We build packaging and handling machines and rent most of them out; they run in shifts and move from site to site.
We need a brushless rotary servo motor for one axis of these machines, 4,000 a year.

1. Rating: 1.0 kW, 3.05 Nm continuous at stall, 7.91 Nm peak and 3500 rpm. The continuous rating holds with the motor bolted to an aluminium plate of 305 x 305 x 12.7 mm, in air at 40 °C.
2. It runs on our present drives: 230 V mains, 325 V DC link, 7 A crest continuous and 22 A crest peak per phase. The drive does all stopping, so no brake is wanted.
3. Rotor inertia of at most 0.0001 kg m², for short indexing moves.
4. It bolts to an IEC 72-1 FF100 face: pilot 80 j6, and four 7 mm holes on a 100 mm circle. M6 screws with washers go in from the motor's side.
5. Our clamping hubs need a plain 16 x 40 mm shaft with an M5 thread in its end.
6. At the middle of that shaft a belt pulls with 440 N at 3500 rpm, or 680 N at 1000 rpm. Add 150 N of thrust either way. The bearings last 15,000 h at 3500 rpm under its 440 N and the thrust.
7. Room: 125 mm behind the mounting face, 80 mm above the axis, 90 mm to the cable side (mating plugs not counted), and 60 mm below the axis and to the other side.
8. At most 4.5 kg, so that one fitter can hold it in place.
9. Feedback: 2000 lines a turn, index and commutation signals, on 5 V. A contact in the same cable reports an overheated winding.
10. Power and feedback cables unplug at the motor and can't be swapped. The power cable carries the earth.
11. The feedback device can be replaced with the motor still on the machine.
12. Protection IP50.

# The design

## What the loads ask for

The shaft turns directly at the speed asked for, so there is no gearing. Rated power at 3500 rpm is 1000 / 367 rad/s = 2.7 Nm, so the stall torque of 3.05 Nm governs the winding. The belt governs the shaft and bearings. The 125 mm of depth governs the layout.

## Fitting 1 kW into 125 mm

| Choice | Taken | Alternative | Why it loses |
|---|---|---|---|
| Rotor | surface magnets, 38 mm across, 50.8 mm of magnet | induction rotor | Stall needs 3.05 / (2π × 0.019² × 0.0508) = 26 kPa of shear at the rotor. A small induction motor gives about 10, so its rotor would be some 130 mm long |
| Winding | one coil on each of 12 teeth | coils spanning several slots | Their ends cross and stand taller; these stand 5.9 mm off the core |
| Rear end | bearing inside the coil ends, 14 mm encoder | bearing behind the winding, common 26 mm encoder | They add about 10 and 12 mm. Either alone just fits; both make 133 mm |
| Barrel | extrusion between two castings | die-cast barrel | 1° of draft over 77.5 mm is 1.35 mm of taper to bore out |
| Sockets | M17, the power one rated 20 A | M23 | Its flange is taller than the 24 mm box, for current we don't need |

The motor ends 111.5 mm behind the mounting face.

## Torque and current

Eight poles face twelve teeth across a 0.5 mm gap. Cogging repeats every 15°, so the two magnet rows stand 7.5° apart. The core is 143 sheets of 0.35 mm, 50 mm long.

Each coil has 54 turns of 0.71 mm wire, filling two thirds of the 40 mm² beside its tooth. I estimate 0.52 Nm per ampere of crest, still to be tested. Stall then needs 3.05 / 0.52 = 5.9 A. Peak needs 15 A before saturation, and I allow 19 A. At 3500 rpm the voltage between lines is 0.52 / 1.5 × 367 × √3 = 220 V crest, and about 250 V under load, below the 325 V link.

Inertia is 3.7 (magnets) + 2.9 (core) + about 2.0 (shaft, bearing rings and the rest) = 8.6 × 10⁻⁵ kg m². An aramid band holds the magnets; at full speed each pulls with only 0.008 × 367² × 0.017 = 18 N.

## Getting the heat out

At 6.1 A crest (4.3 A rms) and 1.66 ohm a phase when hot, the copper loses 3 × 4.3² × 1.66 = 92 W. Adding the 22 W or so that the iron loses at rated speed makes at most some 115 W. Filled epoxy carries the coils' heat to the core and the housing. I expect 95 °C there and 118 °C in the winding, to be tested. Held still, one phase can carry the full crest and make 6.1² × 1.66 = 62 W, twice its share; the test must include that. A switch between two coil ends opens at 140 °C.

A housing at 95 °C burns whoever touches it, so each side of the housing carries a 20 mm hot-surface warning sign. Where people can reach the motor in use, a sign isn't enough: there the machine needs a removable perforated guard too. That need is still missed. The guard's outline, its fixings and its openings for the two cables have to be worked out on each machine, and the model doesn't have it. The guard hinders the air somewhat, so both temperatures have to be tested with it on as well.

The core is shrunk in with 0.045 mm of radial interference. A housing 100 K warmer takes away 11×10⁻⁶ × 100 × 40 = 0.044 mm. A 4 mm pin in a notch therefore carries the torque when hot: 7.91 / 0.039 = 203 N, or 16 MPa in shear.

## Belt pull, shaft and bearings

The front bearing's middle lies 10 mm behind the mounting face and the rear one's 79.5 mm. A 440 N belt at +20 mm loads the front with 440 × 99.5 / 69.5 = 630 N. The 150 N thrust and the 89 N wave spring add up to 239 N.

- **Front, 6204:** the equivalent load is 0.56 × 630 + 1.85 × 239 = 795 N. Life is (13,500 / 795)³ × 10⁶ / (60 × 3500) = 23,000 h. A screwed cover clamps the outer ring on a lip, so thrust can't shift it either way.
- **Rear, 6201:** it floats against the spring and takes at most 680 × 30 / 69.5 = 294 N. Under the 440 N belt its equivalent load is 0.56 × 190 + 2 × 89 = 284 N, which gives (7280 / 284)³ × 10⁶ / (60 × 3500) = 80,000 h.
- **Shaft, C45:** 680 N bends the 16 mm root with 13.6 Nm, which is 34 MPa. Even tripled for the sharp corner, that is 102 MPa; C45 endures about 250 in rotating bending.

Four M4 tie bolts clamp the barrel between flange and shield. Tightened to 2 Nm, each pulls about 2.5 kN. A housing 100 K warmer adds up to 2.0 kN, which makes 510 MPa. Class 8.8 yields at 640 MPa; a class yielding near 340 would stretch. Under each 7 mm head, though, 4.5 kN presses the A380 with 199 MPa, and it yields near 160. Before release, the clamp lost when hot has to be worked out, and the seats widened and deepened for washers if it's too much.

## Pieces at 4,000 a year

| Piece | Material | Process | What it asks of the shape |
|---|---|---|---|
| Housing | aluminium 6063-T6 | extruded, bored, milled | one section; tie bolts run in its ribs |
| Flange, rear shield, rear cap, terminal box | aluminium A380 | die-cast, machined | draft; 0.5 mm of stock on joint faces |
| Socket pod | aluminium 6063-T6 | extruded, sawn, milled | steps and gasket channel in the section |
| Bearing cover | steel 11SMnPb30 | turned, zinc plated | clamping face and register in one chucking |
| Red box end | PA6-GF30 | moulded | drawn along its screws, so no slide |
| Laminations, 125 plain and 18 end | M270-35A | stamped | one outline; wider slots at the ends |
| End insulators, magnet cage | PBT-GF30 | moulded | parted on a flat face |
| Slot liners and wedges | PET faced with aramid paper | die-cut; liners folded hot | flat blanks |
| Gaskets | silicone; foam under the red end | die-cut | flat frames and a pad |
| Winding board | FR4 | four-layer circuit board | flat ring |
| Shaft, rotor core | C45 | turned, ground | ground seats |
| Disc, pin, stud | stainless 303 | turned | round |
| Tether | stainless 301 | laser-cut | no bends |

Magnets, bearings, encoder, sockets, headers, plugs, O-rings, warning signs and standard screws are bought.

## Two cables, no potted leads

The power socket sits on the terminal box, and the 17-contact feedback socket on a pod 54 mm lower. Their contacts differ, so the cables can't be swapped. A ring board behind the coils joins them in star and carries two headers, which stand through windows in the shield. Each socket is wired on the bench and plugged in. The earth lead ends on a bare, spot-faced seat in the box, under a screw that holds nothing else.

## Assembly and service

1. Bond the sheets, fit insulators and liners, wind, push in the wedges, solder on the board.
2. Shrink the housing over the core and pot the winding.
3. Build the rotor, magnetise it, and fit it with flange and bearings.
4. Insert it from the front; add spring, shield and tie bolts.
5. Fit the encoder, wired pod, wired box and red end.
6. Lock the rotor with current, align the encoder in its tether's slots, and close the cap. Stick on the two warning signs.

To change an encoder, take off the cap's five screws, pull the plug, and undo the hub screw and two tether screws. Then move the tether to the new encoder, fit it and align it as in step 6.

## Check against the brief

1. Torque, power and speed: to be tested. The stall estimate of 3.2 Nm leaves only 5%.
2. Drive: 6.1 and 19 A expected against 7 and 22; to be tested. No brake: met.
3. Inertia: met, 0.000086 kg m² against 0.0001.
4. Mounting face: met, 80 j6 and four 7 mm holes on 100 mm. There is 13 mm of room for each 12 mm washer.
5. Shaft: met, 16 x 40 mm with M5.
6. Bearing life: at least 23,000 h of fatigue life by calculation, against 15,000. The grease isn't chosen yet; its life in a motor at 95 °C is to be worked out and tested.
7. Room: met. 111.5 mm of 125 behind, 69.2 of 80 above, 78 of 90 to the cable side, 53 of 60 below and opposite.
8. Mass: met; the pieces add up to an estimated 3.2 kg, against 4.5.
9. Feedback: 2000 lines, commutation and 5 V are met, as is the thermal contact in the same socket. The encoder's specification doesn't name the index yet, and must.
10. Separate plugs, earth in the power cable: met.
11. Encoder change in place: open. It needs a key from the rear, and whether the machines leave room for one still has to be asked.
12. IP50: to be tested.

Weak spots I accept:

- Plain PET is good for 130 °C, below the switch's 140 °C. The liner and wedge film is therefore bought faced with aramid paper, good for 155 °C.
- Two notches in the shield leave 0.9 mm of wall beside the lower tie bolts. The heads seat behind them.
- Flutes give a straight driver its way to the lower two mounting screws. At the upper two a 5 mm key passes the shield with 0.1 mm to spare, less than a casting varies, so these two need a ball-ended key.
- The end sheets' tooth tips thin to about 0.6 mm and need care in stacking.

design.py (build123d, millimetres) builds the pieces and their assembly, and ends with product, the parts list, where each made piece names the folder of its shop programs. Its other words: bodies: what moves as one, the first standing still; joins: how the copies of a body hold; joints: a tree, each at 0 in the pose drawn; flexible: thin and springy; cables: drawn only; order: each copy with the way it comes from, and how far; show: about six seconds of the product at work; stands: false if it is held, hung or bolted down; mounted: what a wall, door or bench holds; part_of: the larger machine; in_place: wound, tied or threaded where it sits; carries: the load of its use; yearly: how many are made in a year; spec: the ratings, loads, sizes and flows of such a product; drives: what moves each axis; tools: tool points with their payload. Part 1 of 3:

FILE: design.py
"""Low-inertia brushless servo motor, 100 mm frame: 1.0 kW, 3.05 Nm, 3500 rpm, 8 poles, 12 slots.

Pieces round the shaft are drawn with z along it (0 at the mounting face), y up and x toward the sockets.
The terminal box and what goes on it are drawn with x along the shaft and z up from its axis.
"""

import math
from functools import cache

from build123d import *


# Stations along the shaft
FLANGE_BACK = -5
HOUSING_FRONT = -6.5
HOUSING_REAR = -84
SHIELD_REAR = -94.5
CAP_BACK = -103.5
CHEEK_BACK = -106
BOSS_BACK = -107.5
COLLAR_BACK = -108.5

# Die castings and mouldings
STOCK = 0.5  # on machined faces
DRAFT = 1
CORE_DRAFT = 3
FINE_DRAFT = 0.5  # on thin moulded fingers and grooves
ROOT_R = 0.5
LEAD_IN = 0.5
PITCH = {2: 0.4, 2.5: 0.45, 3: 0.5, 4: 0.7, 5: 0.8}
CLEAR = {2: 2.4, 2.5: 2.9, 3: 3.4, 4: 4.5}

# Flange: IEC 72-1 FF100
BOLT_R, BOLT_D, BOLT_ANGLES = 50, 7, (45, 135, 225, 315)
PILOT_R, PILOT_HIGH = 40, 2.8  # 80 j6
FLANGE_R, EAR_R = 53, 7.5
TAG_HOLE_D, TAG_HOLE_WAY, TAG_HOLE_Z = 2, 200, -2.4
FLANGE_COLLAR_R = 49.5
HEAD_ROOM_D, HEAD_ROOM_ENDS = 13, (-7, -7, -14, -14)  # for each M6 screw's ISO 7089 washer, and under the side pads for its head too
FLUTE_D = 8.4  # a straight driver's way to the two lower screws, under the body
PILOT_INNER_R, FLANGE_FLOOR, FLANGE_WEB_BACK, FLANGE_RIBS, FLANGE_RIB, FLANGE_RIB_END = 36.5, -1, -8, 8, 3, -9.5
FRONT_HUB_R, FRONT_HUB_END, FRONT_HUB_CHAMFER, LIP_R = 26.8, -18.5, 2.5, 20.7  # the chamfer clears the coil ends
COVER_R, COVER_FACE, COVER_WEB, COVER_DRAW = 33, -0.5, 0.8, 0.15
COVER_SCREW_R, COVER_TAP, COVER_BOSS_D, COVER_BOSS_END = 28, 6, 7, -11.5
AXIS_HEIGHT = FLANGE_R

# Spigots and their O-rings
BORE_R, REAR_BORE_R = 40, 39.5
SPIGOT_LONG, SPIGOT_WALL, SPIGOT_PLAY = 3.5, 2.2, 0.02
CORD, GROOVE_AT, GROOVE_WIDE, GROOVE_DEEP = 1, 0.7, 1.4, 0.78

# Housing section; angles rise from the horizontal
BARREL_R, EXTRUDED_BORE_R, RIB_EDGE = 44.7, 39, 0.5
BAND_R, BAND = 46.3, (-2.5, 20)
RIB_R, SIDE_RIBS = 47.8, ((1, 9), (11, 25.5))
BELLY, BELLY_R, BELLY_RIBS = (-90, -58), 50, ((-90, -83), (-81, -62))
LOWER_RIB_R = 4.7
PAD_OUT, PAD_TOP, PAD_BOTTOM, PAD_EDGE, PAD_REAR = 48.5, -6.5, -30, 2, -75.5
PAD_LIP_REAR, PAD_LIP_BOTTOM, PAD_LIP_CORNER, PAD_BEVEL = -77.3, -12.5, 2, 1.5
PAD_GROOVES, PAD_GROOVE_D, PAD_GROOVE_DEEP, PAD_GROOVE_END = (-17.3, -20.5), 2.5, 1, -15.5
SIGN_SIDE, SIGN_THICK, SIGN_AT = 20, 0.2, (-20.5, -45)  # a warning sign on each side pad
BEAD_ANGLE, BEAD_R, BEAD_BLEND = -24, 1.6, 2.5
DECK, DECK_X, DECK_TOP, DECK_STOCK = 44, (-21.3, 14.7), 45.2, 0.6
DECK_RIBS = ((DECK_X[0], -15.3), (-13.5, -10), (-8, 11.5))
RAMP_FOOT, RAMP_ANGLE, RAMP_WIDE, RAMP_END = (43.2, -11), 15, 10, -4
TIE_R, TIE_ANGLES, TIE_LONG, TIE_SEAT, TIE_WAY_D = 44, (18, 162, -58, -122), 90, -91.5, 4.8
KEY_PIN_AT, KEY_PIN_D, KEY_PIN_LONG, KEY_PIN_END = (7.5, 45), 5, 10, -12
CORE_PIN_ANGLE, CORE_PIN_AT, CORE_PIN_D, CORE_PIN_LONG, CORE_PIN_TIP = -75, -28, 4, 10, 38.2
DOWEL_ANGLE, DOWEL_D, DOWEL_LONG, DOWEL_IN, PIN_PRESS = -73, 3, 8, 2.5, 0.02

# Rear shield and rear cap
WAIST_R, SHOULDER_R, REAR_R = 45, 47, 48.7
SHOULDER_ANGLE, SHIELD_LEDGE, CAP_LEDGE = 52, 25.5, 15.5
SHOULDER_FALL = 14  # the shield's shoulders slope down toward the housing
NOTCH_ANGLE, NOTCH_R, NOTCH_REAR = -57, 47.1, -88
PRY_ANGLE, PRY_R, PRY_WIDE, PRY_HIGH = 75, 43, 6, 1.5  # two opposite notches for lifting the cap
SHIELD_LINE, LINE_R = 13, 0.7
CHANNEL_Y, CHANNEL_WIDE, CHANNEL_DEEP = -8, 6.2, 1
CAP_TOP, CAP_TOP_HALF, CAP_ROUND, CAP_WALL = 47, 15, 6.5, 3.5
CAP_BOSS_R, CAP_COLLAR_R = 30, 12
CHEEK_TOP, BAR_TOP, CHIN_TOP, CHIN_R = 37.5, 13, -13, 65
CAP_SCREW_R, CAP_SCREW_SEAT = 43, -99
CHANNEL_ANGLE = math.degrees(math.asin(CHANNEL_Y / CAP_SCREW_R))
CAP_SCREW_ANGLES = (CHANNEL_ANGLE, 180 - CHANNEL_ANGLE, 42, 138, -90)
# Pockets that keep the rims' walls even: radius, width, from and to what angle
SHIELD_POCKETS = ((43.5, 5.4, -33, -20.5), (43.5, 5.4, -81, -69), (42.8, 4, 28, 34.5), (42, 2.6, 49, 70))
SHIELD_NEAR_POCKET, SHIELD_FAR_POCKET = (43.5, 5.4, 173.5, 182), ((47.5, -7.5), 3.6)
CAP_POCKETS = ((43.8, 4.4, -65, -56), (43.8, 4.4, -34, -21), (43.8, 4.4, 0, 14), (43.2, 3.2, 22, 33))
WEB_BACK, REAR_HUB_R, REAR_HUB_END, REAR_HUB_BACK, SHAFT_HOLE_D = -86.5, 18.4, -74.2, -88.2, 14
POST_D = 7
PLUG_WAY_Z, PLUG_WAY, PLUG_WAY_CORNER, WINDOW_PLAY = -88.7, (16.5, 6), 2.5, 0.8
DISC_D, DISC_HIGH, DISC_SEAT_D = 21, 2.9, 16
PIN_Y, PIN_D, PIN_NECK_D, PIN_HEAD, PIN_NECK, PIN_THREAD, PIN_SLOT = 25.4, 5, 4.4, 2.5, 1.5, 5, (1, 1)

# Terminal box
BOX_REAR, BOX_FRONT, BOX_SEAM, BOX_BASE_FRONT = -94.3, -51.5, -70.3, -54
BOX_MAIN, BOX_HALF, BOX_TOP, BOX_STEP, BOX_EDGE = (-91, -55), 15.5, 69.2, 1.2, 2
RED_BOTTOM, RED_WALL, RED_ROOF, RED_PLAY, RED_DRAFT = 55.4, 2.5, 67.2, 0.2, 0.6
LIP_TOP, LID_GASKET_THICK = 66, 2
RED_SCREW_Y, RED_SCREW_Z = (-3.5, 3.5), 60.5
LUG_AT, LUG_D, LUG_TOP = (-77, -18.4), 6.4, 56.2
RECESS_D, RECESS_Z, RECESS_DEEP = 8, 60.8, 1.7
STUD_X, STUD_BOSS_D, STUD_SEAT, STUD_WASHER = -46.3, 10, 48, (4.3, 9, 0.8)
STUD_D, STUD_HIGH, STUD_COLLAR, STUD_THREAD, STUD_KEY, STUD_KEY_DEEP = 6.8, 5.7, (8, 0.7), 8.3, 3, 2.5
INNER_SCREW_AT, BOX_FLOOR = (-64.3, 6.3), 48.2
EARTH_AT, EARTH_PAD, EARTH_SPOT_D, EARTH_SPOT_DEEP = (-63.7, -5.5), 52.2, 9, 0.3
GASKET_THICK, GASKET_FRONT, GASKET_HALF, GASKET_CORNER = 1.5, -53.5, 14.5, 3.2

# Sockets: M17, as the box is too low for M23. Power is on the box's far wall, feedback on a pod on the shield's far side
SOCKET_WALL, POWER_SOCKET = 10.5, ((BOX_REAR + BOX_SEAM) / 2, 55.6)
SOCKET_FLANGE, SOCKET_THICK, SOCKET_HOLES, SOCKET_HOLE_D, SOCKET_OUT, SOCKET_IN = 21, 2, 16, 13, 11.5, 8
SOCKET_HOLE_END, SOCKET_TAP = SOCKET_WALL - 1, 6.5
POWER_CONTACTS = {"U": (2.5, 2.5), "V": (-2.5, 2.5), "W": (2.5, -2.5), "PE": (-2.5, -2.5)}
POD_SEAT, POD_AT, POD_WIDE, POD_HIGH, POD_FLOOR = 51.5, (2, -89.4), 22, 15, 3
POD_HALF, POD_EAR, POD_SCREW_AT, POD_TAP = 18, 5.5, 14.5, 5.5
POD_WAY, POD_WAY_END, POD_GASKET, POD_SQUEEZE = (11.5, 5.5), 34.5, (18, 11.5, 1), 0.2
SLEEVE_D, SLEEVE_AT, SLEEVE_END = 5, -2, 36.5

# Stator
SLOTS, SHEETS, SHEET = 12, 143, 0.35
CORE_REAR = -73.3
CORE_LONG = SHEETS * SHEET
CORE_FRONT = CORE_REAR + CORE_LONG
CORE_R, STATOR_BORE_R = BORE_R + 0.045, 19.5  # shrink fit; when the housing is hot, the potting holds the core too
CORE_NOTCH_WIDE, CORE_NOTCH_R = CORE_PIN_D + 0.1, CORE_PIN_TIP - 0.2
TOOTH_HALF, TOOTH_TIP, TOOTH_ROOT, SLOT_OPENING = 2.8, 20.9, 34.5, 2.8
HALF_SLOT = 180 / SLOTS
TOOTH_ANGLES = [HALF_SLOT * (2 * k + 1) for k in range(SLOTS)]
END_SHEETS, SKIRT, SKIRT_LONG, SKIRT_PLAY = 9, 1, 3, 0.05  # so many sheets at each end have wider slots, for the insulators' skirts
PEG_R, PEG_D, PEG_LONG, PEG_ANGLES = 36.3, 2, 2.5, (75, 105)
LINER, LINER_BEND, LINER_FLAP, LINER_PROUD = 0.25, 0.3, 1.55, 0.2
WEDGE, WEDGE_WIDE = 0.35, 5
PLATE, PLATE_R, SADDLE_R, LIP_HIGH, LIP_INNER, LIP_HALF, WALL_HIGH, WALL_THICK, WALL_HALF = 1, 37.5, 0.8, 3.8, 19.8, 3.8, 6.8, 2, 6
TURNS, WIRE_D, NEEDLE_WAY, COIL_SPAN = 54, 0.71, 2.4, (21.9, 34.2)
TAIL_R = (COIL_SPAN[0] - 0.25, COIL_SPAN[1] + 0.25)
TRACK_R = sum(TAIL_R) / 2
BOARD_R, BOARD_THICK, TAIL_HOLE_D, PIN_HOLE_D = (20, 36.2), 1.6, 1.1, 1.6
BOARD_PEG_AT, BOARD_PEG_D, BOARD_PEG_LONG, BOARD_PEG_TEETH = (35.5, 5), 1.5, 3.2, (0, 5, 8)
BOARD_FRONT = CORE_REAR - WALL_HIGH
BOARD_REAR = BOARD_FRONT - BOARD_THICK
TAIL_END = BOARD_REAR - 0.8
PHASE_PINS = {"U": (-7.5, 28), "V": (-2.5, 28), "W": (2.5, 28)}
PHASE_X, PHASE_Y = PHASE_PINS["V"]
PHASE_PLUG, PHASE_PLUG_FLOOR, PHASE_PLUG_TOP, PHASE_HEADER, PHASE_HEADER_AT = (15, 5), 29, 47, (17, 8), (PHASE_X, PHASE_Y + 2)
PHASE_PIN, SWITCH_PIN, PIN_ENTRY = 1.1, 0.64, 4
SWITCH_ANGLE, SWITCH_D, SWITCH_SPAN, SWITCH_PITCH, SWITCH_LEG_R, SWITCH_HEADER_R = 30, 3.4, (23.4, 34.4), 2.5, 33.8, 30.8
SWITCH_PLUG, SWITCH_PLUG_FLOOR, SWITCH_PLUG_TOP, SWITCH_HEADER_TOP = (2.8, 5), -84.5, -93, -88.5
PHASE_LEAD_D, SWITCH_LEAD_D, ENCODER_LEAD_D = 1.8, 0.9, 3.4
POTTING_FRONT, POTTING_STEP, POTTING_RIM, POTTING_REAR = -19, -12.2, -10.5, -83.6

# Rotor
POLES, MAGNET_ARC, MAGNET_LONG, MAGNET_R = 8, 40, 25.4, (15.2, 18.7)
MAGNET_SKEW = 7.5  # between the two rows: half a period of the cogging
ROTOR_R, GLUE_LINE = 19, 0.05
ROTOR_LIP_R, ROTOR_LIP = 16, 2
CAGE_RING, CAGE_PLAY = 1, 0.04
SHAFT_D, SHAFT_END, SHAFT_TAP = 16, 40, 12.5  # IEC 72-1 16 x 40, shoulder in the mounting plane; keyless, for a clamping hub; M5 end hole
SHAFT_COLLAR_D, CORE_SEAT_D, CORE_PRESS = 26, 20, 0.035

# Bearings (bore, outside, width) and what holds them
FRONT_BEARING, REAR_BEARING = (20, 47, 14), (12, 32, 10)
FRONT_BEARING_AT, REAR_BEARING_AT, SEAT_PRESS, SEAT_PLAY = -3, -74.5, 0.01, 0.01
FRONT_BEARING_BACK = FRONT_BEARING_AT - FRONT_BEARING[2]
REAR_BEARING_BACK = REAR_BEARING_AT - REAR_BEARING[2]
SHAFT_RING, RING_PLAY = (19, 1.2), 0.1  # DIN 471: groove diameter, thickness
SPRING_ROOM, SPRING_DRAWN, SPRING_STRIP, SPRING_WIDE = 2, 2.4, 0.4, 3.4

# Encoder and tether
ENCODER_D, ENCODER_FRONT, ENCODER_LONG = 37, -90.8, 14
ENCODER_HUB_D, ENCODER_BORE, ENCODER_SCREW_R, ENCODER_BOSS, ENCODER_ANGLE = 12, 8, 15.5, (5, 0.8), 200
ENCODER_SHOULDER, SHAFT_TAIL, ENCODER_SCREW_SEAT = ENCODER_FRONT + 1, ENCODER_FRONT - 7, ENCODER_FRONT - 9.5
PLUG_AT, PLUG_SIZE, PLUG_FLOOR, PLUG_TOP, HEADER_TOP, HEADER_WALL = (-95, 8.5), (4, 9.5), 17, 22, 19.5, 0.7
TETHER, TETHER_RING, TETHER_BLADE, TETHER_STRUT, TETHER_POST, TETHER_SWING = 0.3, (7.5, 11.5), 1.2, 3, (23, -6), 4
POST_TOP = ENCODER_FRONT + TETHER


def polar(radius, angle):
    return radius * math.cos(math.radians(angle)), radius * math.sin(math.radians(angle))


def lean(depth, draft=CORE_DRAFT):
    """How far a drafted wall moves in over its depth."""
    return abs(depth) * math.tan(math.radians(draft))


def rotated(xy, angle):
    return tuple(Vector(*xy).rotate(Axis.Z, angle))[:2]


def sector(radius, start, end):
    with BuildSketch() as wedge:
        with BuildLine():
            Polyline(polar(radius, start), (0, 0), polar(radius, end))
            CenterArc((0, 0), radius, start, end - start)
        make_face()
    return wedge.sketch


def rectangle(x0, x1, y0, y1, radius=0):
    with BuildSketch() as panel:
        with Locations(((x0 + x1) / 2, (y0 + y1) / 2)):
            Rectangle(x1 - x0, y1 - y0)
        if radius:
            fillet(panel.vertices(), radius)
    return panel.sketch


def centred(middle, size, radius=0, grown=0):
    (x, y), (w, h) = middle, (s / 2 + grown for s in size)
    return rectangle(x - w, x + w, y - h, y + h, radius)


def corners(sketch):
    """The vertices at which an outline has a kink."""
    kinks = []
    for vertex in sketch.vertices():
        ways = [e.tangent_at(end) for e in sketch.edges() for end in (0, 1) if (e.position_at(end) - Vector(vertex)).length < 1e-4]
        if abs(ways[0].dot(ways[1])) < 0.99:
            kinks.append(vertex)
    return kinks


def turned(profile, mode=Mode.ADD):
    """Revolves an outline of (radius, z) about z; a third number rounds that corner."""
    with BuildSketch(Plane.XZ) as outline:
        Polygon(*[p[:2] for p in profile], align=None)
        for r, z, radius in (p for p in profile if len(p) == 3):
            fillet(outline.vertices().sort_by_distance((r, z))[0], radius)
    return revolve(outline.sketch, Axis.Z, mode=mode)


def prism(sketch, start, end, draft=0, mode=Mode.ADD, plane=Plane.XY):
    """Extrudes a sketch between two heights over a plane; with draft it narrows toward the end."""
    way = Vector(0, 0, math.copysign(1, end - start))
    solids = extrude(sketch, abs(end - start), dir=way, mode=Mode.PRIVATE).solids()
    if draft:
        solids = [s.draft(s.faces().sort_by(Axis.Z)[1:-1], Plane((0, 0, 0), z_dir=way), draft) for s in solids]
    return add([plane.offset(start).location * s for s in solids], mode=mode)


def discs(points, diameter):
    with BuildSketch() as pattern:
        with Locations(*points):
            Circle(diameter / 2)
    return pattern.sketch


def holes(points, diameter, start, end, plane=Plane.XY):
    prism(discs(points, diameter), start, end, mode=Mode.SUBTRACT, plane=plane)


def tapped(points, size, start, end, plane=Plane.XY):
    """Blind threads, with the tap drill two pitches deeper."""
    holes(points, size, start, end, plane)
    holes(points, size - PITCH[size], start, end + math.copysign(2 * PITCH[size], end - start), plane)


TIES = [polar(TIE_R, a) for a in TIE_ANGLES]
BOLTS = [polar(BOLT_R, a) for a in BOLT_ANGLES]
CAP_SCREWS = [polar(CAP_SCREW_R, a) for a in CAP_SCREW_ANGLES]
COVER_SCREWS = [polar(COVER_SCREW_R, a) for a in BOLT_ANGLES]
POSTS = [rotated(TETHER_POST, ENCODER_ANGLE + a) for a in (0, 180)]
ENCODER_SCREWS = [(0, ENCODER_SCREW_R), (0, -ENCODER_SCREW_R)]
DOWEL = polar(TIE_R, DOWEL_ANGLE)
SOCKET_SCREWS = [(i * SOCKET_HOLES / 2, j * SOCKET_HOLES / 2) for i in (-1, 1) for j in (-1, 1)]
POWER_SCREWS = [(POWER_SOCKET[0] + x, POWER_SOCKET[1] + z) for x, z in SOCKET_SCREWS]
POD_SCREWS = [(side * POD_SCREW_AT, 0) for side in (-1, 1)]
RED_SCREWS = [(y, RED_SCREW_Z) for y in RED_SCREW_Y]
TOP = Plane.ZX  # seen from above, a piece round the shaft has the box's x and y
POD = Plane((POD_SEAT, *POD_AT), (0, 1, 0), (1, 0, 0))
CORE_PIN = Plane((0, 0, CORE_PIN_AT), z_dir=polar(1, CORE_PIN_ANGLE))


def spigot(face, way, bore_r):
    """Outline of a spigot with its O-ring groove, from the shoulder to the tip."""
    r, root = bore_r - SPIGOT_PLAY, bore_r - SPIGOT_PLAY - GROOVE_DEEP
    a, b, tip = (face + way * s for s in (GROOVE_AT, GROOVE_AT + GROOVE_WIDE, SPIGOT_LONG))
    return [(r, face), (r, a), (root, a), (root, b), (r, b), (r, tip - way * LEAD_IN), (r - LEAD_IN, tip)]


def cast_spigot(face, way, bore_r, floor):
    """Outline of the ring from which a spigot is turned."""
    root, tip = face + way * STOCK, face + way * (SPIGOT_LONG + STOCK)
    foot, inner = bore_r + STOCK + lean(SPIGOT_LONG), bore_r - SPIGOT_WALL
    return [(foot + ROOT_R, root), (foot, root, ROOT_R), (bore_r + STOCK, tip), (inner, tip), (inner - lean(tip - floor), floor, 1)]


def turn_spigot(face, way, bore_r):
    """Turns a joint face and its spigot."""
    tip, inner, rim = face + way * SPIGOT_LONG, bore_r - SPIGOT_WALL - 1, BOLT_R + 2 * EAR_R
    turned([(rim, face), *spigot(face, way, bore_r), (inner, tip), (inner, tip + way), (rim, tip + way)], Mode.SUBTRACT)


# ---------------------------------------------------------------- housing

@cache
def housing_section():
    with BuildSketch() as section:
        Circle(BARREL_R)
        for radius, spans in ((BAND_R, (BAND, BELLY)), (RIB_R, SIDE_RIBS), (BELLY_R, BELLY_RIBS)):
            for span in spans:
                add(sector(radius, *span))
        add(rectangle(0, PAD_OUT, PAD_BOTTOM, PAD_TOP, PAD_EDGE))
        add(discs(TIES[2:3], 2 * LOWER_RIB_R))
        mirror(about=Plane.YZ)
        add(rectangle(*DECK_X, 0, DECK))
        for rib in DECK_RIBS:
            add(rectangle(*rib, 0, DECK_TOP + DECK_STOCK))
        fillet(corners(section.sketch), RIB_EDGE)
        Circle(EXTRUDED_BORE_R, mode=Mode.SUBTRACT)
        add(discs(TIES, TIE_WAY_D), mode=Mode.SUBTRACT)
    return section.sketch


@cache
def beaded_barrel(grown=0):
    with BuildSketch() as barrel:
        Circle(BARREL_R + grown)
        add(discs([polar(BARREL_R, BEAD_ANGLE)], 2 * (BEAD_R + grown)))
        fillet(corners(barrel.sketch), BEAD_BLEND - grown)
    return barrel.sketch


def pad_relief(top, corner):
    """What is milled off behind a side pad, up to that height: the barrel comes out again, with one bead."""
    with BuildSketch() as relief:
        add(rectangle(0, PAD_OUT + 1, PAD_BOTTOM - 1, top))
        add(beaded_barrel(), mode=Mode.SUBTRACT)
        fillet(relief.vertices().group_by(Axis.Y)[-1].sort_by(Axis.X)[0], corner)
    return relief.sketch


PAD_GROOVES_AT = [(PAD_OUT + PAD_GROOVE_D / 2 - PAD_GROOVE_DEEP, y) for y in PAD_GROOVES]
BEVEL_OUT, BEVEL_TOP = PAD_OUT + 0.5, PAD_LIP_BOTTOM - 3.1
BEVEL_TIP = PAD_REAR + PAD_BEVEL + BEVEL_OUT - PAD_OUT
RAMP = Plane((0, *RAMP_FOOT), (1, 0, 0), (0, *polar(1, RAMP_ANGLE)))


def pad_cuts():
    """A side pad ends in a bevel under a short lip, and has two short grooves at the flange."""
    deep = BEVEL_TIP - PAD_REAR
    with BuildPart() as cuts:
        prism(pad_relief(PAD_TOP + 1, RIB_EDGE), HOUSING_REAR, PAD_LIP_REAR)
        prism(pad_relief(PAD_LIP_BOTTOM, PAD_LIP_CORNER), PAD_LIP_REAR, PAD_REAR)
        with BuildSketch(Plane.XZ.offset(-BEVEL_TOP)):
            Polygon((BEVEL_OUT - deep, PAD_REAR), (BEVEL_OUT, PAD_REAR), (BEVEL_OUT, BEVEL_TIP), align=None)
        extrude(amount=BEVEL_TOP - PAD_BOTTOM)
        with Locations((BEVEL_OUT, BEVEL_TOP, PAD_REAR)):
            Cone(deep, 0, deep, align=(Align.CENTER, Align.CENTER, Align.MIN))
        prism(discs(PAD_GROOVES_AT, PAD_GROOVE_D), HOUSING_FRONT, PAD_GROOVE_END)
        mirror(about=Plane.YZ)
    return cuts.part


HOUSING_BORE = [(BORE_R + LEAD_IN, HOUSING_FRONT), (BORE_R, HOUSING_FRONT - LEAD_IN), (BORE_R, CORE_REAR), (REAR_BORE_R, CORE_REAR),
                (REAR_BORE_R, HOUSING_REAR + LEAD_IN), (REAR_BORE_R + LEAD_IN, HOUSING_REAR)]
SEAT_HALF, SEAT_FRONT, SEAT_CORNER, SEAT_WIDE = DECK_X[1], GASKET_FRONT + 0.3, 3, 5
KEY_SLOT_WIDE, KEY_SLOT_FLOOR = KEY_PIN_D + 0.06, KEY_PIN_AT[1] - KEY_PIN_D / 2 - 0.2
LUG_TAP = 6


def make_housing():
    with BuildPart() as housing:
        prism(housing_section(), HOUSING_REAR, HOUSING_FRONT)
        turned([(0, HOUSING_FRONT), *HOUSING_BORE, (0, HOUSING_REAR)], Mode.SUBTRACT)
        add(pad_cuts(), mode=Mode.SUBTRACT)
        for bolt, end in zip(BOLTS, HEAD_ROOM_ENDS):
            holes([bolt], HEAD_ROOM_D, HOUSING_FRONT, end)
        # The ribs' tops are skimmed; the box is screwed down on them, inside and outside the gasket's groove
        prism(rectangle(HOUSING_REAR, HOUSING_FRONT, -BARREL_R, BARREL_R), DECK_TOP, DECK_TOP + 1, mode=Mode.SUBTRACT, plane=TOP)
        with BuildSketch(TOP.offset(DECK)):
            add(rectangle(BOX_REAR, SEAT_FRONT, -SEAT_HALF, SEAT_HALF, SEAT_CORNER))
            add(rectangle(BOX_REAR, SEAT_FRONT - SEAT_WIDE, SEAT_WIDE - SEAT_HALF, SEAT_HALF - SEAT_WIDE), mode=Mode.SUBTRACT)
        extrude(amount=DECK_TOP - DECK, mode=Mode.SUBTRACT)
        with BuildSketch(TOP.offset(KEY_SLOT_FLOOR)):
            with Locations((HOUSING_FRONT, KEY_PIN_AT[0])):
                SlotCenterToCenter(2 * (HOUSING_FRONT - KEY_PIN_END), KEY_SLOT_WIDE)
        extrude(amount=KEY_PIN_D, mode=Mode.SUBTRACT)
        with BuildSketch(RAMP):
            with Locations((RAMP_END + RAMP_WIDE, RAMP_WIDE / 2)):
                SlotCenterToCenter(2 * RAMP_WIDE, RAMP_WIDE)
        extrude(amount=RAMP_WIDE / 2, mode=Mode.SUBTRACT)
        holes([(0, 0)], CORE_PIN_D - PIN_PRESS, EXTRUDED_BORE_R, BELLY_R + 1, CORE_PIN)
        tapped([LUG_AT], 3, DECK_TOP, DECK_TOP - LUG_TAP, TOP)
        holes([INNER_SCREW_AT], 3, DECK_TOP, EXTRUDED_BORE_R - 1, TOP)
        holes([(STUD_X, 0)], 4, DECK_TOP, EXTRUDED_BORE_R, TOP)
        holes([DOWEL], DOWEL_D - PIN_PRESS, HOUSING_REAR, HOUSING_REAR + DOWEL_LONG - DOWEL_IN)
    return housing.part


# ---------------------------------------------------------------- flange

@cache
def cast_flange():
    with BuildSketch() as outline:
        Circle(FLANGE_R)
        add(discs(BOLTS, 2 * EAR_R))
        flank = math.degrees(math.acos((FLANGE_R - EAR_R) / BOLT_R))
        tangents = [polar(FLANGE_R, flank), tuple(Vector(BOLT_R, 0) + polar(EAR_R, flank))[:2]]
        with PolarLocations(0, len(BOLTS), BOLT_ANGLES[0]):
            Polygon((0, 0), *((x, -y) for x, y in tangents), *tangents[::-1], align=None)
    with BuildSketch() as collar:
        Circle(FLANGE_COLLAR_R)
        add(discs(BOLTS, HEAD_ROOM_D), mode=Mode.SUBTRACT)
    with BuildSketch() as ribs:
        with PolarLocations((FRONT_HUB_R + BORE_R) / 2 - 1, FLANGE_RIBS):
            Rectangle(BORE_R - FRONT_HUB_R, FLANGE_RIB)
    top, end, seat, recess = PILOT_HIGH + STOCK, FRONT_HUB_END - STOCK, FRONT_BEARING[1] / 2 - STOCK, COVER_SEAT + STOCK
    with BuildPart() as flange:
        prism(outline.sketch, STOCK, FLANGE_BACK, CORE_DRAFT)
        fillet(flange.edges().group_by(Axis.Z)[0], 0.6)
        prism(collar.sketch, FLANGE_BACK, HOUSING_FRONT - STOCK, CORE_DRAFT)
        holes([(0, 0)], 2 * BORE_R, STOCK, HOUSING_FRONT - STOCK)
        turned([(0, FRONT_BEARING_BACK + STOCK), (seat - lean(recess - FRONT_BEARING_BACK, 2), FRONT_BEARING_BACK + STOCK, 0.8), (seat, recess),
                (COVER_R - STOCK - lean(recess - FLANGE_FLOOR), recess, ROOT_R), (COVER_R - STOCK, FLANGE_FLOOR),
                (PILOT_INNER_R - lean(top - FLANGE_FLOOR), FLANGE_FLOOR, 0.8), (PILOT_INNER_R, top),
                (PILOT_R + STOCK, top), (PILOT_R + STOCK + lean(PILOT_HIGH), STOCK, ROOT_R), (PILOT_R + 2, STOCK),
                *cast_spigot(HOUSING_FRONT, -1, BORE_R, FLANGE_WEB_BACK), (FRONT_HUB_R + lean(end - FLANGE_WEB_BACK), FLANGE_WEB_BACK, 1),
                (FRONT_HUB_R, FRONT_HUB_END + FRONT_HUB_CHAMFER), (FRONT_HUB_R - FRONT_HUB_CHAMFER - STOCK, end), (0, end)])
        prism(ribs.sketch, FLANGE_BACK, FLANGE_RIB_END, CORE_DRAFT)
        prism(discs(COVER_SCREWS, COVER_BOSS_D), FLANGE_BACK, COVER_BOSS_END, CORE_DRAFT)
    return flange.part


FRONT_SEAT_R = (FRONT_BEARING[1] + SEAT_PLAY) / 2
COVER_SEAT, COVER_RECESS_R = FRONT_BEARING_AT - COVER_DRAW, COVER_R + 0.05
FLANGE_FACE = [(PILOT_R - LEAD_IN, PILOT_HIGH), (PILOT_R, PILOT_HIGH - LEAD_IN), (PILOT_R, 0), (BOLT_R + EAR_R + 1, 0)]
FLANGE_BORE = [(COVER_RECESS_R + LEAD_IN, FLANGE_FLOOR), (COVER_RECESS_R, FLANGE_FLOOR - LEAD_IN), (COVER_RECESS_R, COVER_SEAT),
               (FRONT_SEAT_R + LEAD_IN, COVER_SEAT), (FRONT_SEAT_R, COVER_SEAT - LEAD_IN), (FRONT_SEAT_R, FRONT_BEARING_BACK),
               (LIP_R, FRONT_BEARING_BACK), (LIP_R, FRONT_HUB_END - 1)]


def make_flange():
    with BuildPart() as flange:
        add(cast_flange())
        turned([(0, PILOT_HIGH), *FLANGE_FACE, (FLANGE_FACE[-1][0], PILOT_HIGH + 1), (0, PILOT_HIGH + 1)], Mode.SUBTRACT)
        turn_spigot(HOUSING_FRONT, -1, BORE_R)
        holes([(0, 0)], 2 * FRONT_HUB_R + 2, FRONT_HUB_END, FRONT_HUB_END - 1)
        turned([(0, FLANGE_FLOOR), *FLANGE_BORE, (0, FRONT_HUB_END - 1)], Mode.SUBTRACT)
        tapped(COVER_SCREWS, 3, COVER_SEAT, COVER_SEAT - COVER_TAP)
        for points, diameter in ((BOLTS, BOLT_D), (TIES, 4), ([KEY_PIN_AT], KEY_PIN_D - PIN_PRESS)):
            holes(points, diameter, 0, HOUSING_FRONT)
        holes([(0, 0)], TAG_HOLE_D, 0, EAR_R + 1, Plane((*BOLTS[2], TAG_HOLE_Z), z_dir=polar(1, TAG_HOLE_WAY)))
    return flange.part


COVER_THICK, COVER_HOLE_R, COVER_HEAD_D = COVER_FACE - FRONT_BEARING_AT, FRONT_BEARING[0] / 2 + 0.3, 6.72
COVER_BORE = [(LIP_R, 0), (LIP_R, COVER_THICK - COVER_WEB), (COVER_HOLE_R, COVER_THICK - COVER_WEB), (COVER_HOLE_R, COVER_THICK)]
COVER_RIM = [(COVER_R - 0.3, 0), (COVER_R, 0.3), (COVER_R, COVER_THICK)]


def make_bearing_cover():
    """Clamps the front bearing's outer ring on the flange's lip, and closes round the shaft's shoulder against swarf. Its screws are tightened to 0.8 Nm.
    The optional shaft seal for IP66 comes in a carrier that takes its place, on the same recess and screws"""
    with BuildPart() as cover:
        turned([*COVER_BORE, *COVER_RIM[::-1]])
        with Locations(*[(*p, COVER_THICK) for p in COVER_SCREWS]):
            CounterSinkHole(CLEAR[3] / 2, COVER_HEAD_D / 2, COVER_THICK, 90)
    return cover.part


# ---------------------------------------------------------------- rear shield and rear cap

def rear_outline(ledge, deck, shoulder, line=None):
    """Round below the ledge, stepping in twice toward the flat top, with a channel and a flute down each side."""
    with BuildSketch() as outline:
        Circle(WAIST_R)
        add(sector(SHOULDER_R, 0, shoulder))
        add(sector(REAR_R, -90, ledge))
        add(rectangle(REAR_R - 0.6 - CHANNEL_DEEP, REAR_R, CHANNEL_Y - CHANNEL_WIDE / 2, CHANNEL_Y + CHANNEL_WIDE / 2), mode=Mode.SUBTRACT)
        add(discs(BOLTS[3:], FLUTE_D), mode=Mode.SUBTRACT)
        if line:
            add(discs([polar(REAR_R, line)], 2 * LINE_R), mode=Mode.SUBTRACT)
        add(rectangle(-REAR_R, 0, -REAR_R, REAR_R), mode=Mode.SUBTRACT)
        mirror(about=Plane.YZ)
        add(rectangle(-REAR_R, REAR_R, deck[2], REAR_R), mode=Mode.SUBTRACT)
        add(rectangle(deck[0], deck[1], 0, deck[2], 1.5))
    return outline.sketch


def rim_pockets(spans, *single):
    with BuildSketch() as pockets:
        for radius, wide, start, end in (*spans, *((r, w, 180 - b, 180 - a) for r, w, a, b in spans), *single):
            SlotArc(Edge.make_circle(radius, start_angle=start, end_angle=end), wide)
    return pockets.sketch


REAR_SEAT_R = (REAR_BEARING[1] + SEAT_PLAY) / 2
SPRING_FLOOR = REAR_BEARING_BACK - SPRING_ROOM
SHIELD_BORE = [(REAR_SEAT_R + LEAD_IN, REAR_HUB_END), (REAR_SEAT_R, REAR_HUB_END - LEAD_IN), (REAR_SEAT_R, SPRING_FLOOR), (SHAFT_HOLE_D / 2, SPRING_FLOOR)]
TIE_HEAD_D, CAP_TAP, DOWEL_HOLE_D = 7.5, 6.5, DOWEL_D + 0.2
PLUG_WAY_END = PHASE_HEADER_AT[1] + PHASE_HEADER[1] / 2


def header_windows():
    """In the shield's web, for the two headers on the winding board."""
    return [centred(PHASE_HEADER_AT, PHASE_HEADER, 2.2, WINDOW_PLAY),
            Rot(0, 0, SWITCH_ANGLE) * centred((SWITCH_HEADER_R, 0), SWITCH_PLUG, 2.2, HEADER_WALL + WINDOW_PLAY)]


def plug_way():
    """Down from the box, for the phase plug."""
    return centred((PLUG_WAY_Z, PHASE_X), PLUG_WAY[::-1], PLUG_WAY_CORNER)


def pod_way():
    """In from the pod, for the encoder's and the thermal switch's plugs."""
    return centred((0, 0), POD_WAY, PLUG_WAY_CORNER)


def cored_pod_way(start=STOCK):
    """What the die's slide keeps open of it."""
    deep = POD_SEAT - POD_WAY_END - 1
    with BuildPart() as core:
        prism(centred((0, 0), POD_WAY, PLUG_WAY_CORNER - 0.5, lean(start - STOCK, DRAFT) - STOCK), start, -deep, DRAFT, plane=POD)
    return core.part


@cache
def cast_shield():
    front, back, end, seat = HOUSING_REAR + STOCK, SHIELD_REAR - STOCK, REAR_HUB_END + STOCK, REAR_SEAT_R - STOCK
    with BuildPart() as shoulders:
        prism(sector(SHOULDER_R, SHIELD_LEDGE - 1, SHOULDER_ANGLE + 1), back, front, DRAFT)
        split(bisect_by=Plane((*polar(SHOULDER_R, SHOULDER_ANGLE), back), z_dir=(0, *polar(1, SHOULDER_FALL))), keep=Keep.BOTTOM)
        mirror(about=Plane.YZ)
    with BuildSketch() as notches:
        with PolarLocations(NOTCH_R + 2, 1, NOTCH_ANGLE):
            Rectangle(4, REAR_R)
        mirror(about=Plane.YZ)
    with BuildPart() as shield:
        prism(rear_outline(SHIELD_LEDGE, (*DECK_X, DECK + STOCK), SHIELD_LEDGE, SHIELD_LINE), back, front, DRAFT)
        add(shoulders.part)
        prism(rectangle(REAR_BORE_R - 2, POD_SEAT + STOCK, POD_AT[0] - POD_HALF, POD_AT[0] + POD_HALF, 1.5), back, front, DRAFT)  # the pod's seat
        prism(notches.sketch, front, NOTCH_REAR, DRAFT, Mode.SUBTRACT)
        holes([(0, 0)], 2 * REAR_BORE_R, front, back)
        turned([(0, SPRING_FLOOR + STOCK), (seat - lean(end - SPRING_FLOOR, 2), SPRING_FLOOR + STOCK, 0.8), (seat, end), (REAR_HUB_R, end),
                (REAR_HUB_R + lean(end - HOUSING_REAR), HOUSING_REAR, 0.8), *cast_spigot(HOUSING_REAR, 1, REAR_BORE_R, HOUSING_REAR)[::-1],
                *cast_spigot(SHIELD_REAR, -1, REAR_BORE_R, WEB_BACK), (REAR_HUB_R + 1, WEB_BACK, 1), (REAR_HUB_R, REAR_HUB_BACK, 1), (0, REAR_HUB_BACK)])
        prism(discs(POSTS, POST_D), WEB_BACK, POST_TOP - STOCK, CORE_DRAFT)
        prism(rim_pockets(SHIELD_POCKETS, SHIELD_NEAR_POCKET), back, WEB_BACK - 0.5, CORE_DRAFT, Mode.SUBTRACT)
        prism(discs(SHIELD_FAR_POCKET[:1], SHIELD_FAR_POCKET[1]), back, WEB_BACK - 0.5, CORE_DRAFT, Mode.SUBTRACT)
        add(cored_pod_way(), mode=Mode.SUBTRACT)
        prism(discs(TIES, TIE_HEAD_D - 2 * STOCK), back, TIE_SEAT - STOCK, CORE_DRAFT, Mode.SUBTRACT)
        prism(discs(TIES, CLEAR[4] - 2 * STOCK), TIE_SEAT - STOCK, WEB_BACK, CORE_DRAFT, Mode.SUBTRACT)
    return shield.part


def make_rear_shield():
    with BuildPart() as shield:
        add(cast_shield())
        turn_spigot(HOUSING_REAR, 1, REAR_BORE_R)
        turn_spigot(SHIELD_REAR, -1, REAR_BORE_R)
        holes([(0, 0)], 2 * REAR_HUB_R + 2, REAR_HUB_END, REAR_HUB_END + 1)
        turned([(0, REAR_HUB_END), *SHIELD_BORE, (SHAFT_HOLE_D / 2, REAR_HUB_BACK), (0, REAR_HUB_BACK)], Mode.SUBTRACT)
        prism(rectangle(SHIELD_REAR, HOUSING_REAR, DECK_X[0], DECK_X[1]), DECK, DECK + 1, mode=Mode.SUBTRACT, plane=TOP)
        holes(TIES, CLEAR[4], HOUSING_REAR, SHIELD_REAR)
        holes(TIES, TIE_HEAD_D, TIE_SEAT, SHIELD_REAR)
        tapped(CAP_SCREWS, 3, SHIELD_REAR, SHIELD_REAR + CAP_TAP)
        holes([DOWEL], DOWEL_HOLE_D, HOUSING_REAR, WEB_BACK - 1)
        holes(POSTS, POST_D, POST_TOP, POST_TOP - 1)
        holes(POSTS, 3, POST_TOP, HOUSING_REAR)
        for window in header_windows():
            prism(window, HOUSING_REAR + 1, WEB_BACK - 1, mode=Mode.SUBTRACT)
        prism(plug_way(), DECK, PLUG_WAY_END, mode=Mode.SUBTRACT, plane=TOP)
        split(bisect_by=POD, keep=Keep.BOTTOM)
        prism(pod_way(), 0, POD_WAY_END - POD_SEAT, mode=Mode.SUBTRACT, plane=POD)
        tapped(POD_SCREWS, 3, 0, -POD_TAP, POD)
    return shield.part


CAP_FLOOR, BOSS_FLOOR = CAP_BACK + CAP_WALL, BOSS_BACK + 2
CAP_BORE = [(REAR_BORE_R + LEAD_IN, SHIELD_REAR), (REAR_BORE_R, SHIELD_REAR - LEAD_IN), (REAR_BORE_R, SHIELD_REAR - SPIGOT_LONG - 0.5),
            (REAR_BORE_R - 2, SHIELD_REAR - SPIGOT_LONG - 0.5)]
CAP_HEAD_D, PIN_BOSS_TOP = 5.8, BOSS_BACK + PIN_THREAD


def pry_notches():
    with BuildSketch() as pair:
        with PolarLocations(PRY_R + PRY_WIDE, 2, PRY_ANGLE):
            RectangleRounded(2 * PRY_WIDE, PRY_WIDE, 1)
    with BuildPart() as notches:
        prism(pair.sketch, SHIELD_REAR + STOCK, SHIELD_REAR - PRY_HIGH, CORE_DRAFT)
    return notches.part


@cache
def cast_cap():
    front, rim, room = SHIELD_REAR + STOCK, REAR_R + 0.8, REAR_BORE_R - STOCK
    with BuildSketch() as cheeks:
        add(rectangle(-rim - 2, rim + 2, -rim - 2, BAR_TOP))
        add(rectangle(-rim - 2, -CAP_COLLAR_R, 0, CHEEK_TOP))
    with BuildSketch() as chin:
        add(discs([(CHIN_TOP, CHEEK_BACK + CHIN_R)], 2 * CHIN_R))
        add(rectangle(CHIN_TOP, rim, CHEEK_BACK, front))
    with BuildSketch() as channels:
        with Locations(CAP_SCREWS[0]):
            Circle(CHANNEL_WIDE / 2)
            Rectangle(CHANNEL_WIDE, CHANNEL_WIDE, align=(Align.MIN, Align.CENTER))
        mirror(about=Plane.YZ)
    with BuildPart() as cap:
        prism(cheeks.sketch, front, CHEEK_BACK, CORE_DRAFT)
        turned([(0, front), (rim, front), (rim, CHEEK_BACK, 2), (0, CHEEK_BACK)], Mode.INTERSECT)
        prism(chin.sketch, -rim - 1, rim + 1, mode=Mode.INTERSECT, plane=Plane.YZ)
        turned([(0, front), (rim + 0.5, front), (rim, CAP_BACK, CAP_ROUND + 1), (0, CAP_BACK)])
        prism(rear_outline(CAP_LEDGE, (-CAP_TOP_HALF, CAP_TOP_HALF, CAP_TOP), SHOULDER_ANGLE), front, CHEEK_BACK - 1, DRAFT, Mode.INTERSECT)
        turned([(0, CAP_FLOOR), (CAP_BOSS_R + 2, CAP_FLOOR), (CAP_BOSS_R + 2, CAP_BACK), (CAP_BOSS_R + lean(BOSS_BACK - CAP_BACK), CAP_BACK, 1),
                (CAP_BOSS_R, BOSS_BACK, 1), (CAP_COLLAR_R + 0.5, BOSS_BACK, 1), (CAP_COLLAR_R, COLLAR_BACK), (0, COLLAR_BACK)])
        turned([(0, front), (room, front), (room - lean(front - CAP_FLOOR), CAP_FLOOR, 1.5), (CAP_BOSS_R - 2, CAP_FLOOR, 1),
                (CAP_BOSS_R - 2.5, BOSS_FLOOR, 1), (0, BOSS_FLOOR)], Mode.SUBTRACT)
        prism(discs([(0, PIN_Y)], 7.5), BOSS_FLOOR, PIN_BOSS_TOP, CORE_DRAFT)
        prism(channels.sketch, CHEEK_BACK, CAP_SCREW_SEAT, 2, Mode.SUBTRACT)
        prism(rim_pockets(CAP_POCKETS), front, CAP_BACK + 4, CORE_DRAFT, Mode.SUBTRACT)
        add(pry_notches(), mode=Mode.SUBTRACT)
    return cap.part


def make_rear_cap():
    with BuildPart() as cap:
        add(cast_cap())
        holes([(0, 0)], 2 * REAR_R + 4, SHIELD_REAR, SHIELD_REAR + 1)
        turned([(0, SHIELD_REAR), *CAP_BORE, (0, CAP_BORE[-1][1])], Mode.SUBTRACT)
        holes([(0, 0)], DISC_SEAT_D, BOSS_FLOOR, COLLAR_BACK)
        holes(CAP_SCREWS, CLEAR[3], SHIELD_REAR, CAP_SCREW_SEAT)
        holes(CAP_SCREWS[2:], CAP_HEAD_D, CAP_SCREW_SEAT, CHEEK_BACK)
        holes([(0, PIN_Y)], 3, BOSS_BACK, PIN_BOSS_TOP)
    return cap.part


DISC_SHANK, DISC_PRESS = BOSS_FLOOR - COLLAR_BACK, 0.05
DISC = [(DISC_D / 2 - 0.8, DISC_HIGH), (DISC_D / 2, DISC_HIGH - 0.8), (DISC_D / 2, 0), ((DISC_SEAT_D + DISC_PRESS) / 2, 0),
        ((DISC_SEAT_D + DISC_PRESS) / 2, 0.4 - DISC_SHANK), (DISC_SEAT_D / 2 - 0.2, -DISC_SHANK)]


def make_rear_disc():
    """Plug over the encoder's screw."""
    with BuildPart() as disc:
        turned([(0, DISC_HIGH), *DISC, (0, -DISC_SHANK)])
    return disc.part


PIN_TOP = PIN_NECK + PIN_HEAD
PIN = [(1.15, -PIN_THREAD), (1.5, 0.35 - PIN_THREAD), (1.5, -1), (1.15, -1), (1.15, 0), (PIN_NECK_D / 2, 0), (PIN_NECK_D / 2, PIN_NECK),
       (PIN_D / 2, PIN_NECK), (PIN_D / 2, PIN_TOP - 0.3), (PIN_D / 2 - 0.3, PIN_TOP)]


def make_rear_pin():
    """Screw plug of the cap's pulling hole."""
    with BuildPart() as pin:
        turned([(0, -PIN_THREAD), *PIN, (0, PIN_TOP)])
        prism(rectangle(-PIN_D, PIN_D, -PIN_SLOT[0] / 2, PIN_SLOT[0] / 2), PIN_TOP - PIN_SLOT[1], PIN_TOP, mode=Mode.SUBTRACT)
    return pin.part


POD_CHANNEL = (POD_GASKET[0] + 0.6, POD_GASKET[2] - POD_SQUEEZE)


@cache
def pod_section():
    with BuildSketch() as section:
        add(rectangle(-POD_HALF, POD_HALF, 0, POD_EAR))
        add(rectangle(-POD_WIDE / 2, POD_WIDE / 2, 0, POD_HIGH))
        add(rectangle(-POD_CHANNEL[0] / 2, POD_CHANNEL[0] / 2, 0, POD_CHANNEL[1]), mode=Mode.SUBTRACT)
        fillet(section.vertices(), 0.35)
    return section.sketch


def make_socket_pod():
    """Carries the feedback socket, away from the power cable. Its feet bear on bare metal beside the gasket"""
    with BuildPart() as pod:
        prism(pod_section(), -POD_WIDE / 2, POD_WIDE / 2, plane=Plane.XZ)
        holes([(0, 0)], SOCKET_HOLE_D, POD_HIGH, POD_FLOOR)
        prism(pod_way(), 0, POD_FLOOR, mode=Mode.SUBTRACT)
        tapped(SOCKET_SCREWS, 2.5, POD_HIGH, POD_HIGH - SOCKET_TAP)
        holes(POD_SCREWS, CLEAR[3], 0, POD_EAR)
    return pod.part


POD_GASKET_OUTLINE, POD_GASKET_WINDOW = ((-x / 2, x / 2, -y / 2, y / 2, 1) for x, y in (POD_GASKET[:2], POD_WAY))


def make_pod_gasket():
    with BuildPart() as gasket:
        with BuildSketch():
            add(rectangle(*POD_GASKET_OUTLINE))
            add(rectangle(*POD_GASKET_WINDOW), mode=Mode.SUBTRACT)
        extrude(amount=POD_GASKET[2])
    return gasket.part


# ---------------------------------------------------------------- terminal box

def box_block(x0, x1, half, top):
    with BuildPart() as block:
        prism(rectangle(x0, x1, -half, half, BOX_EDGE + 0.8), DECK_TOP - STOCK, top, DRAFT)
        fillet(block.edges().group_by(Axis.Z)[-1], BOX_EDGE)
    return block.part


LIP_FRONT, CHAMBER_NEAR, CHAMBER_FRONT = BOX_SEAM + 2, -11, BOX_BASE_FRONT - 5
RED_INNER = -BOX_HALF + RED_WALL
BOX_BASE = DECK_TOP - STOCK

@cache
def box_chamber():
    """The rear chamber, cored from below; it opens into the front one under the lip."""
    with BuildPart() as chamber:
        prism(rectangle(BOX_REAR + 2, BOX_SEAM - 2, CHAMBER_NEAR - 1.3, SOCKET_WALL + 0.5, 1.5), BOX_BASE, LIP_TOP, 2)
        fillet(chamber.edges().group_by(Axis.Z)[-1], 0.7)
        prism(rectangle(BOX_SEAM - 6, LIP_FRONT + 0.5, CHAMBER_NEAR, SOCKET_WALL), BOX_BASE, LIP_TOP - 1.7, 2)
    return chamber.part


@cache
def cast_box():
    lip_side, drop = RED_INNER + RED_PLAY, lean(LIP_TOP - BOX_FLOOR, 2)
    with BuildSketch() as front_room:
        add(rectangle(LIP_FRONT - drop, CHAMBER_FRONT + drop, CHAMBER_NEAR - drop + 0.3, SOCKET_WALL + drop - 0.3))
        fillet(front_room.vertices().filter_by_position(Axis.X, LIP_FRONT + 1, 0), 1)
    with BuildSketch() as stud_lug:
        add(discs([(STUD_X, 0)], STUD_BOSS_D))
        add(rectangle(BOX_BASE_FRONT - 2, STUD_X, -STUD_BOSS_D / 2, STUD_BOSS_D / 2))
    with BuildSketch() as side_lug:
        add(discs([LUG_AT], LUG_D))
        add(rectangle(LUG_AT[0] - LUG_D / 2, LUG_AT[0] + LUG_D / 2, LUG_AT[1], 1 - BOX_HALF))
    with BuildPart() as box:
        add(box_block(*BOX_MAIN, BOX_HALF, BOX_TOP))
        add(box_block(BOX_REAR, BOX_SEAM - 5, BOX_HALF - BOX_STEP, BOX_TOP - BOX_STEP))
        prism(rectangle(BOX_REAR - 5, BOX_SEAM + lean(RED_BOTTOM - BOX_BASE, DRAFT), -25, 25), BOX_BASE, BOX_TOP + 1, DRAFT, Mode.INTERSECT)
        # Base under the red end, and the lip that locates it
        prism(rectangle(BOX_SEAM - 4, BOX_BASE_FRONT + 0.3, 0.9 - BOX_HALF, BOX_HALF - 0.9, 1.5), BOX_BASE, RED_BOTTOM, DRAFT)
        prism(rectangle(BOX_SEAM - 4, BOX_BASE_FRONT, lip_side, -lip_side, 1), RED_BOTTOM, LIP_TOP, DRAFT)
        prism(rectangle(BOX_SEAM - 1, BOX_SEAM + 1.8, 0.2 - BOX_HALF, CHAMBER_NEAR, 0.6), BOX_BASE, RED_BOTTOM, DRAFT)
        prism(rectangle(BOX_REAR, BOX_SEAM, SOCKET_WALL, BOX_HALF + STOCK + 0.3, 1), BOX_BASE, LIP_TOP, DRAFT)  # socket wall
        prism(stud_lug.sketch, BOX_BASE, STUD_SEAT, CORE_DRAFT)
        prism(side_lug.sketch, BOX_BASE, LUG_TOP, DRAFT)
        prism(front_room.sketch, LIP_TOP, BOX_FLOOR, 2, Mode.SUBTRACT)
        prism(rectangle(LIP_FRONT - 1, CHAMBER_FRONT + 1, CHAMBER_NEAR - 1, EARTH_AT[1] + 5.5), BOX_FLOOR, EARTH_PAD + EARTH_SPOT_DEEP, CORE_DRAFT)
        add(box_chamber(), mode=Mode.SUBTRACT)
    return box.part


def make_terminal_box():
    with BuildPart() as box:
        add(cast_box())
        split(bisect_by=Plane.XY.offset(DECK_TOP))
        split(bisect_by=Plane.XZ.offset(-BOX_HALF))
        holes([POWER_SOCKET], SOCKET_HOLE_D, -BOX_HALF, -SOCKET_HOLE_END, Plane.XZ)
        tapped(POWER_SCREWS, 2.5, -BOX_HALF, SOCKET_TAP - BOX_HALF, Plane.XZ)
        holes(RED_SCREWS, 2.5, BOX_BASE_FRONT, CHAMBER_FRONT - 1, Plane.YZ)
        holes([(LUG_AT[0], RECESS_Z)], RECESS_D, BOX_HALF, BOX_HALF - RECESS_DEEP, Plane.XZ)
        holes([EARTH_AT], EARTH_SPOT_D, EARTH_PAD, EARTH_PAD + EARTH_SPOT_DEEP)  # the earth terminal's seat: spot-faced and left bare
        for at, diameter, top in ((LUG_AT, CLEAR[3], LUG_TOP), (INNER_SCREW_AT, CLEAR[3], BOX_FLOOR), ((STUD_X, 0), CLEAR[4], STUD_SEAT), (EARTH_AT, 4, EARTH_PAD)):
            holes([at], diameter, DECK_TOP, top)
    return box.part


@cache
def red_room():
    """What the core of the red end fills."""
    slack = lean(BOX_FRONT - BOX_SEAM, RED_DRAFT)
    with BuildPart() as room:
        prism(rectangle(RED_INNER - slack, slack - RED_INNER, RED_BOTTOM - 3, RED_ROOF + slack, 0.8), BOX_SEAM, BOX_BASE_FRONT, RED_DRAFT, plane=Plane.YZ)
    return room.part


RED_HEAD_D = 5.6


def make_red_end():
    with BuildPart() as red:
        for end, step in ((BOX_MAIN[1], 0), (BOX_FRONT, BOX_STEP - 0.5)):
            low, high = (BOX_HALF - step - lean(z - BOX_BASE, DRAFT) for z in (RED_BOTTOM, BOX_TOP))
            with BuildSketch() as section:
                Polygon((-low, RED_BOTTOM), (low, RED_BOTTOM), (high, BOX_TOP - step), (-high, BOX_TOP - step), align=None)
                fillet(section.vertices().group_by(Axis.Y)[-1], BOX_EDGE)
            block = prism(section.sketch, BOX_SEAM, end, RED_DRAFT, Mode.PRIVATE, Plane.YZ).solid()
            add(block.fillet(1.5, block.edges().group_by(Axis.X)[-1].sort_by(Axis.Z)[1:]))
        prism(rectangle(-BOX_HALF - 0.4, RED_INNER - 1, RED_BOTTOM, RED_BOTTOM + 1.8), BOX_SEAM, BOX_SEAM + 2.8, RED_DRAFT, plane=Plane.YZ)  # lifting nib
        add(red_room(), mode=Mode.SUBTRACT)
        with Locations(Plane.YZ.offset(BOX_FRONT)):
            with Locations(*RED_SCREWS):
                CounterSinkHole(CLEAR[2.5] / 2, RED_HEAD_D / 2, RED_WALL, 90)
    return red.part


GASKET_OUTLINE = (SHIELD_REAR, GASKET_FRONT, -GASKET_HALF, GASKET_HALF, GASKET_CORNER)
GASKET_WINDOW = (SHIELD_REAR + 3, SEAT_FRONT - SEAT_WIDE + 0.5, 3 - GASKET_HALF, SEAT_HALF - SEAT_WIDE + 0.5, 1)
LID_GASKET = (BOX_SEAM + RED_PLAY, BOX_BASE_FRONT - RED_PLAY, RED_INNER + 2 * RED_PLAY, -RED_INNER - 2 * RED_PLAY, 1)


def make_box_gasket():
    with BuildPart() as gasket:
        with BuildSketch():
            add(rectangle(*GASKET_OUTLINE))
            add(rectangle(*GASKET_WINDOW), mode=Mode.SUBTRACT)
        extrude(amount=GASKET_THICK)
    return gasket.part


def make_lid_gasket():
    """Self-adhesive closed-cell pad in the red end, which presses it on the rim of the front chamber"""
    with BuildPart() as gasket:
        extrude(rectangle(*LID_GASKET), LID_GASKET_THICK)
    return gasket.part


STUD_PLAIN = 2.5
STUD = [(1.55, -STUD_THREAD), (2, 0.45 - STUD_THREAD), (2, 0), (STUD_COLLAR[0] / 2, 0), (STUD_COLLAR[0] / 2, STUD_COLLAR[1]),
        (STUD_D / 2, STUD_COLLAR[1]), (STUD_D / 2, STUD_HIGH - 0.5), (STUD_D / 2 - 0.5, STUD_HIGH)]


def make_top_stud():
    """The box's front fixing screw, and nothing else: the motor is earthed through its power socket. Tightened to 1.2 Nm."""
    with BuildPart() as stud:
        turned([(0, -STUD_THREAD), *STUD, (0, STUD_HIGH)])
        with BuildSketch(Plane.XY.offset(STUD_HIGH)):
            RegularPolygon(STUD_KEY / 2, 6, major_radius=False)
        extrude(amount=-STUD_KEY_DEEP, mode=Mode.SUBTRACT)
        holes([(0, 0)], STUD_KEY, STUD_HIGH, STUD_HIGH - STUD_KEY_DEEP - 1)
    return stud.part


# ---------------------------------------------------------------- stator

SLOT_SLOPE, SLOT_COS = math.tan(math.radians(HALF_SLOT)), math.cos(math.radians(HALF_SLOT))
PEGS = [polar(PEG_R, a) for a in PEG_ANGLES]
PEG_HOLE_D = PEG_D + 0.2


def beside_tooth(along, aside):
    """A point given along and across a tooth, in the frame of the slot next to it (x along the slot's middle)."""
    c, s = polar(1, HALF_SLOT)
    return along * c + aside * s, along * s - aside * c


def slot_line(inset, mouth):
    """The corners of a line that runs round the slot's wall, so far in from it, from the back of one tooth tip to the other."""
    tip, flank, root = TOOTH_TIP + inset, TOOTH_HALF + inset, TOOTH_ROOT - inset
    side = [beside_tooth(tip, mouth), beside_tooth(tip, flank), beside_tooth(root, flank)]
    return [*((x, -y) for x, y in side), (root / SLOT_COS, 0), *side[::-1]]
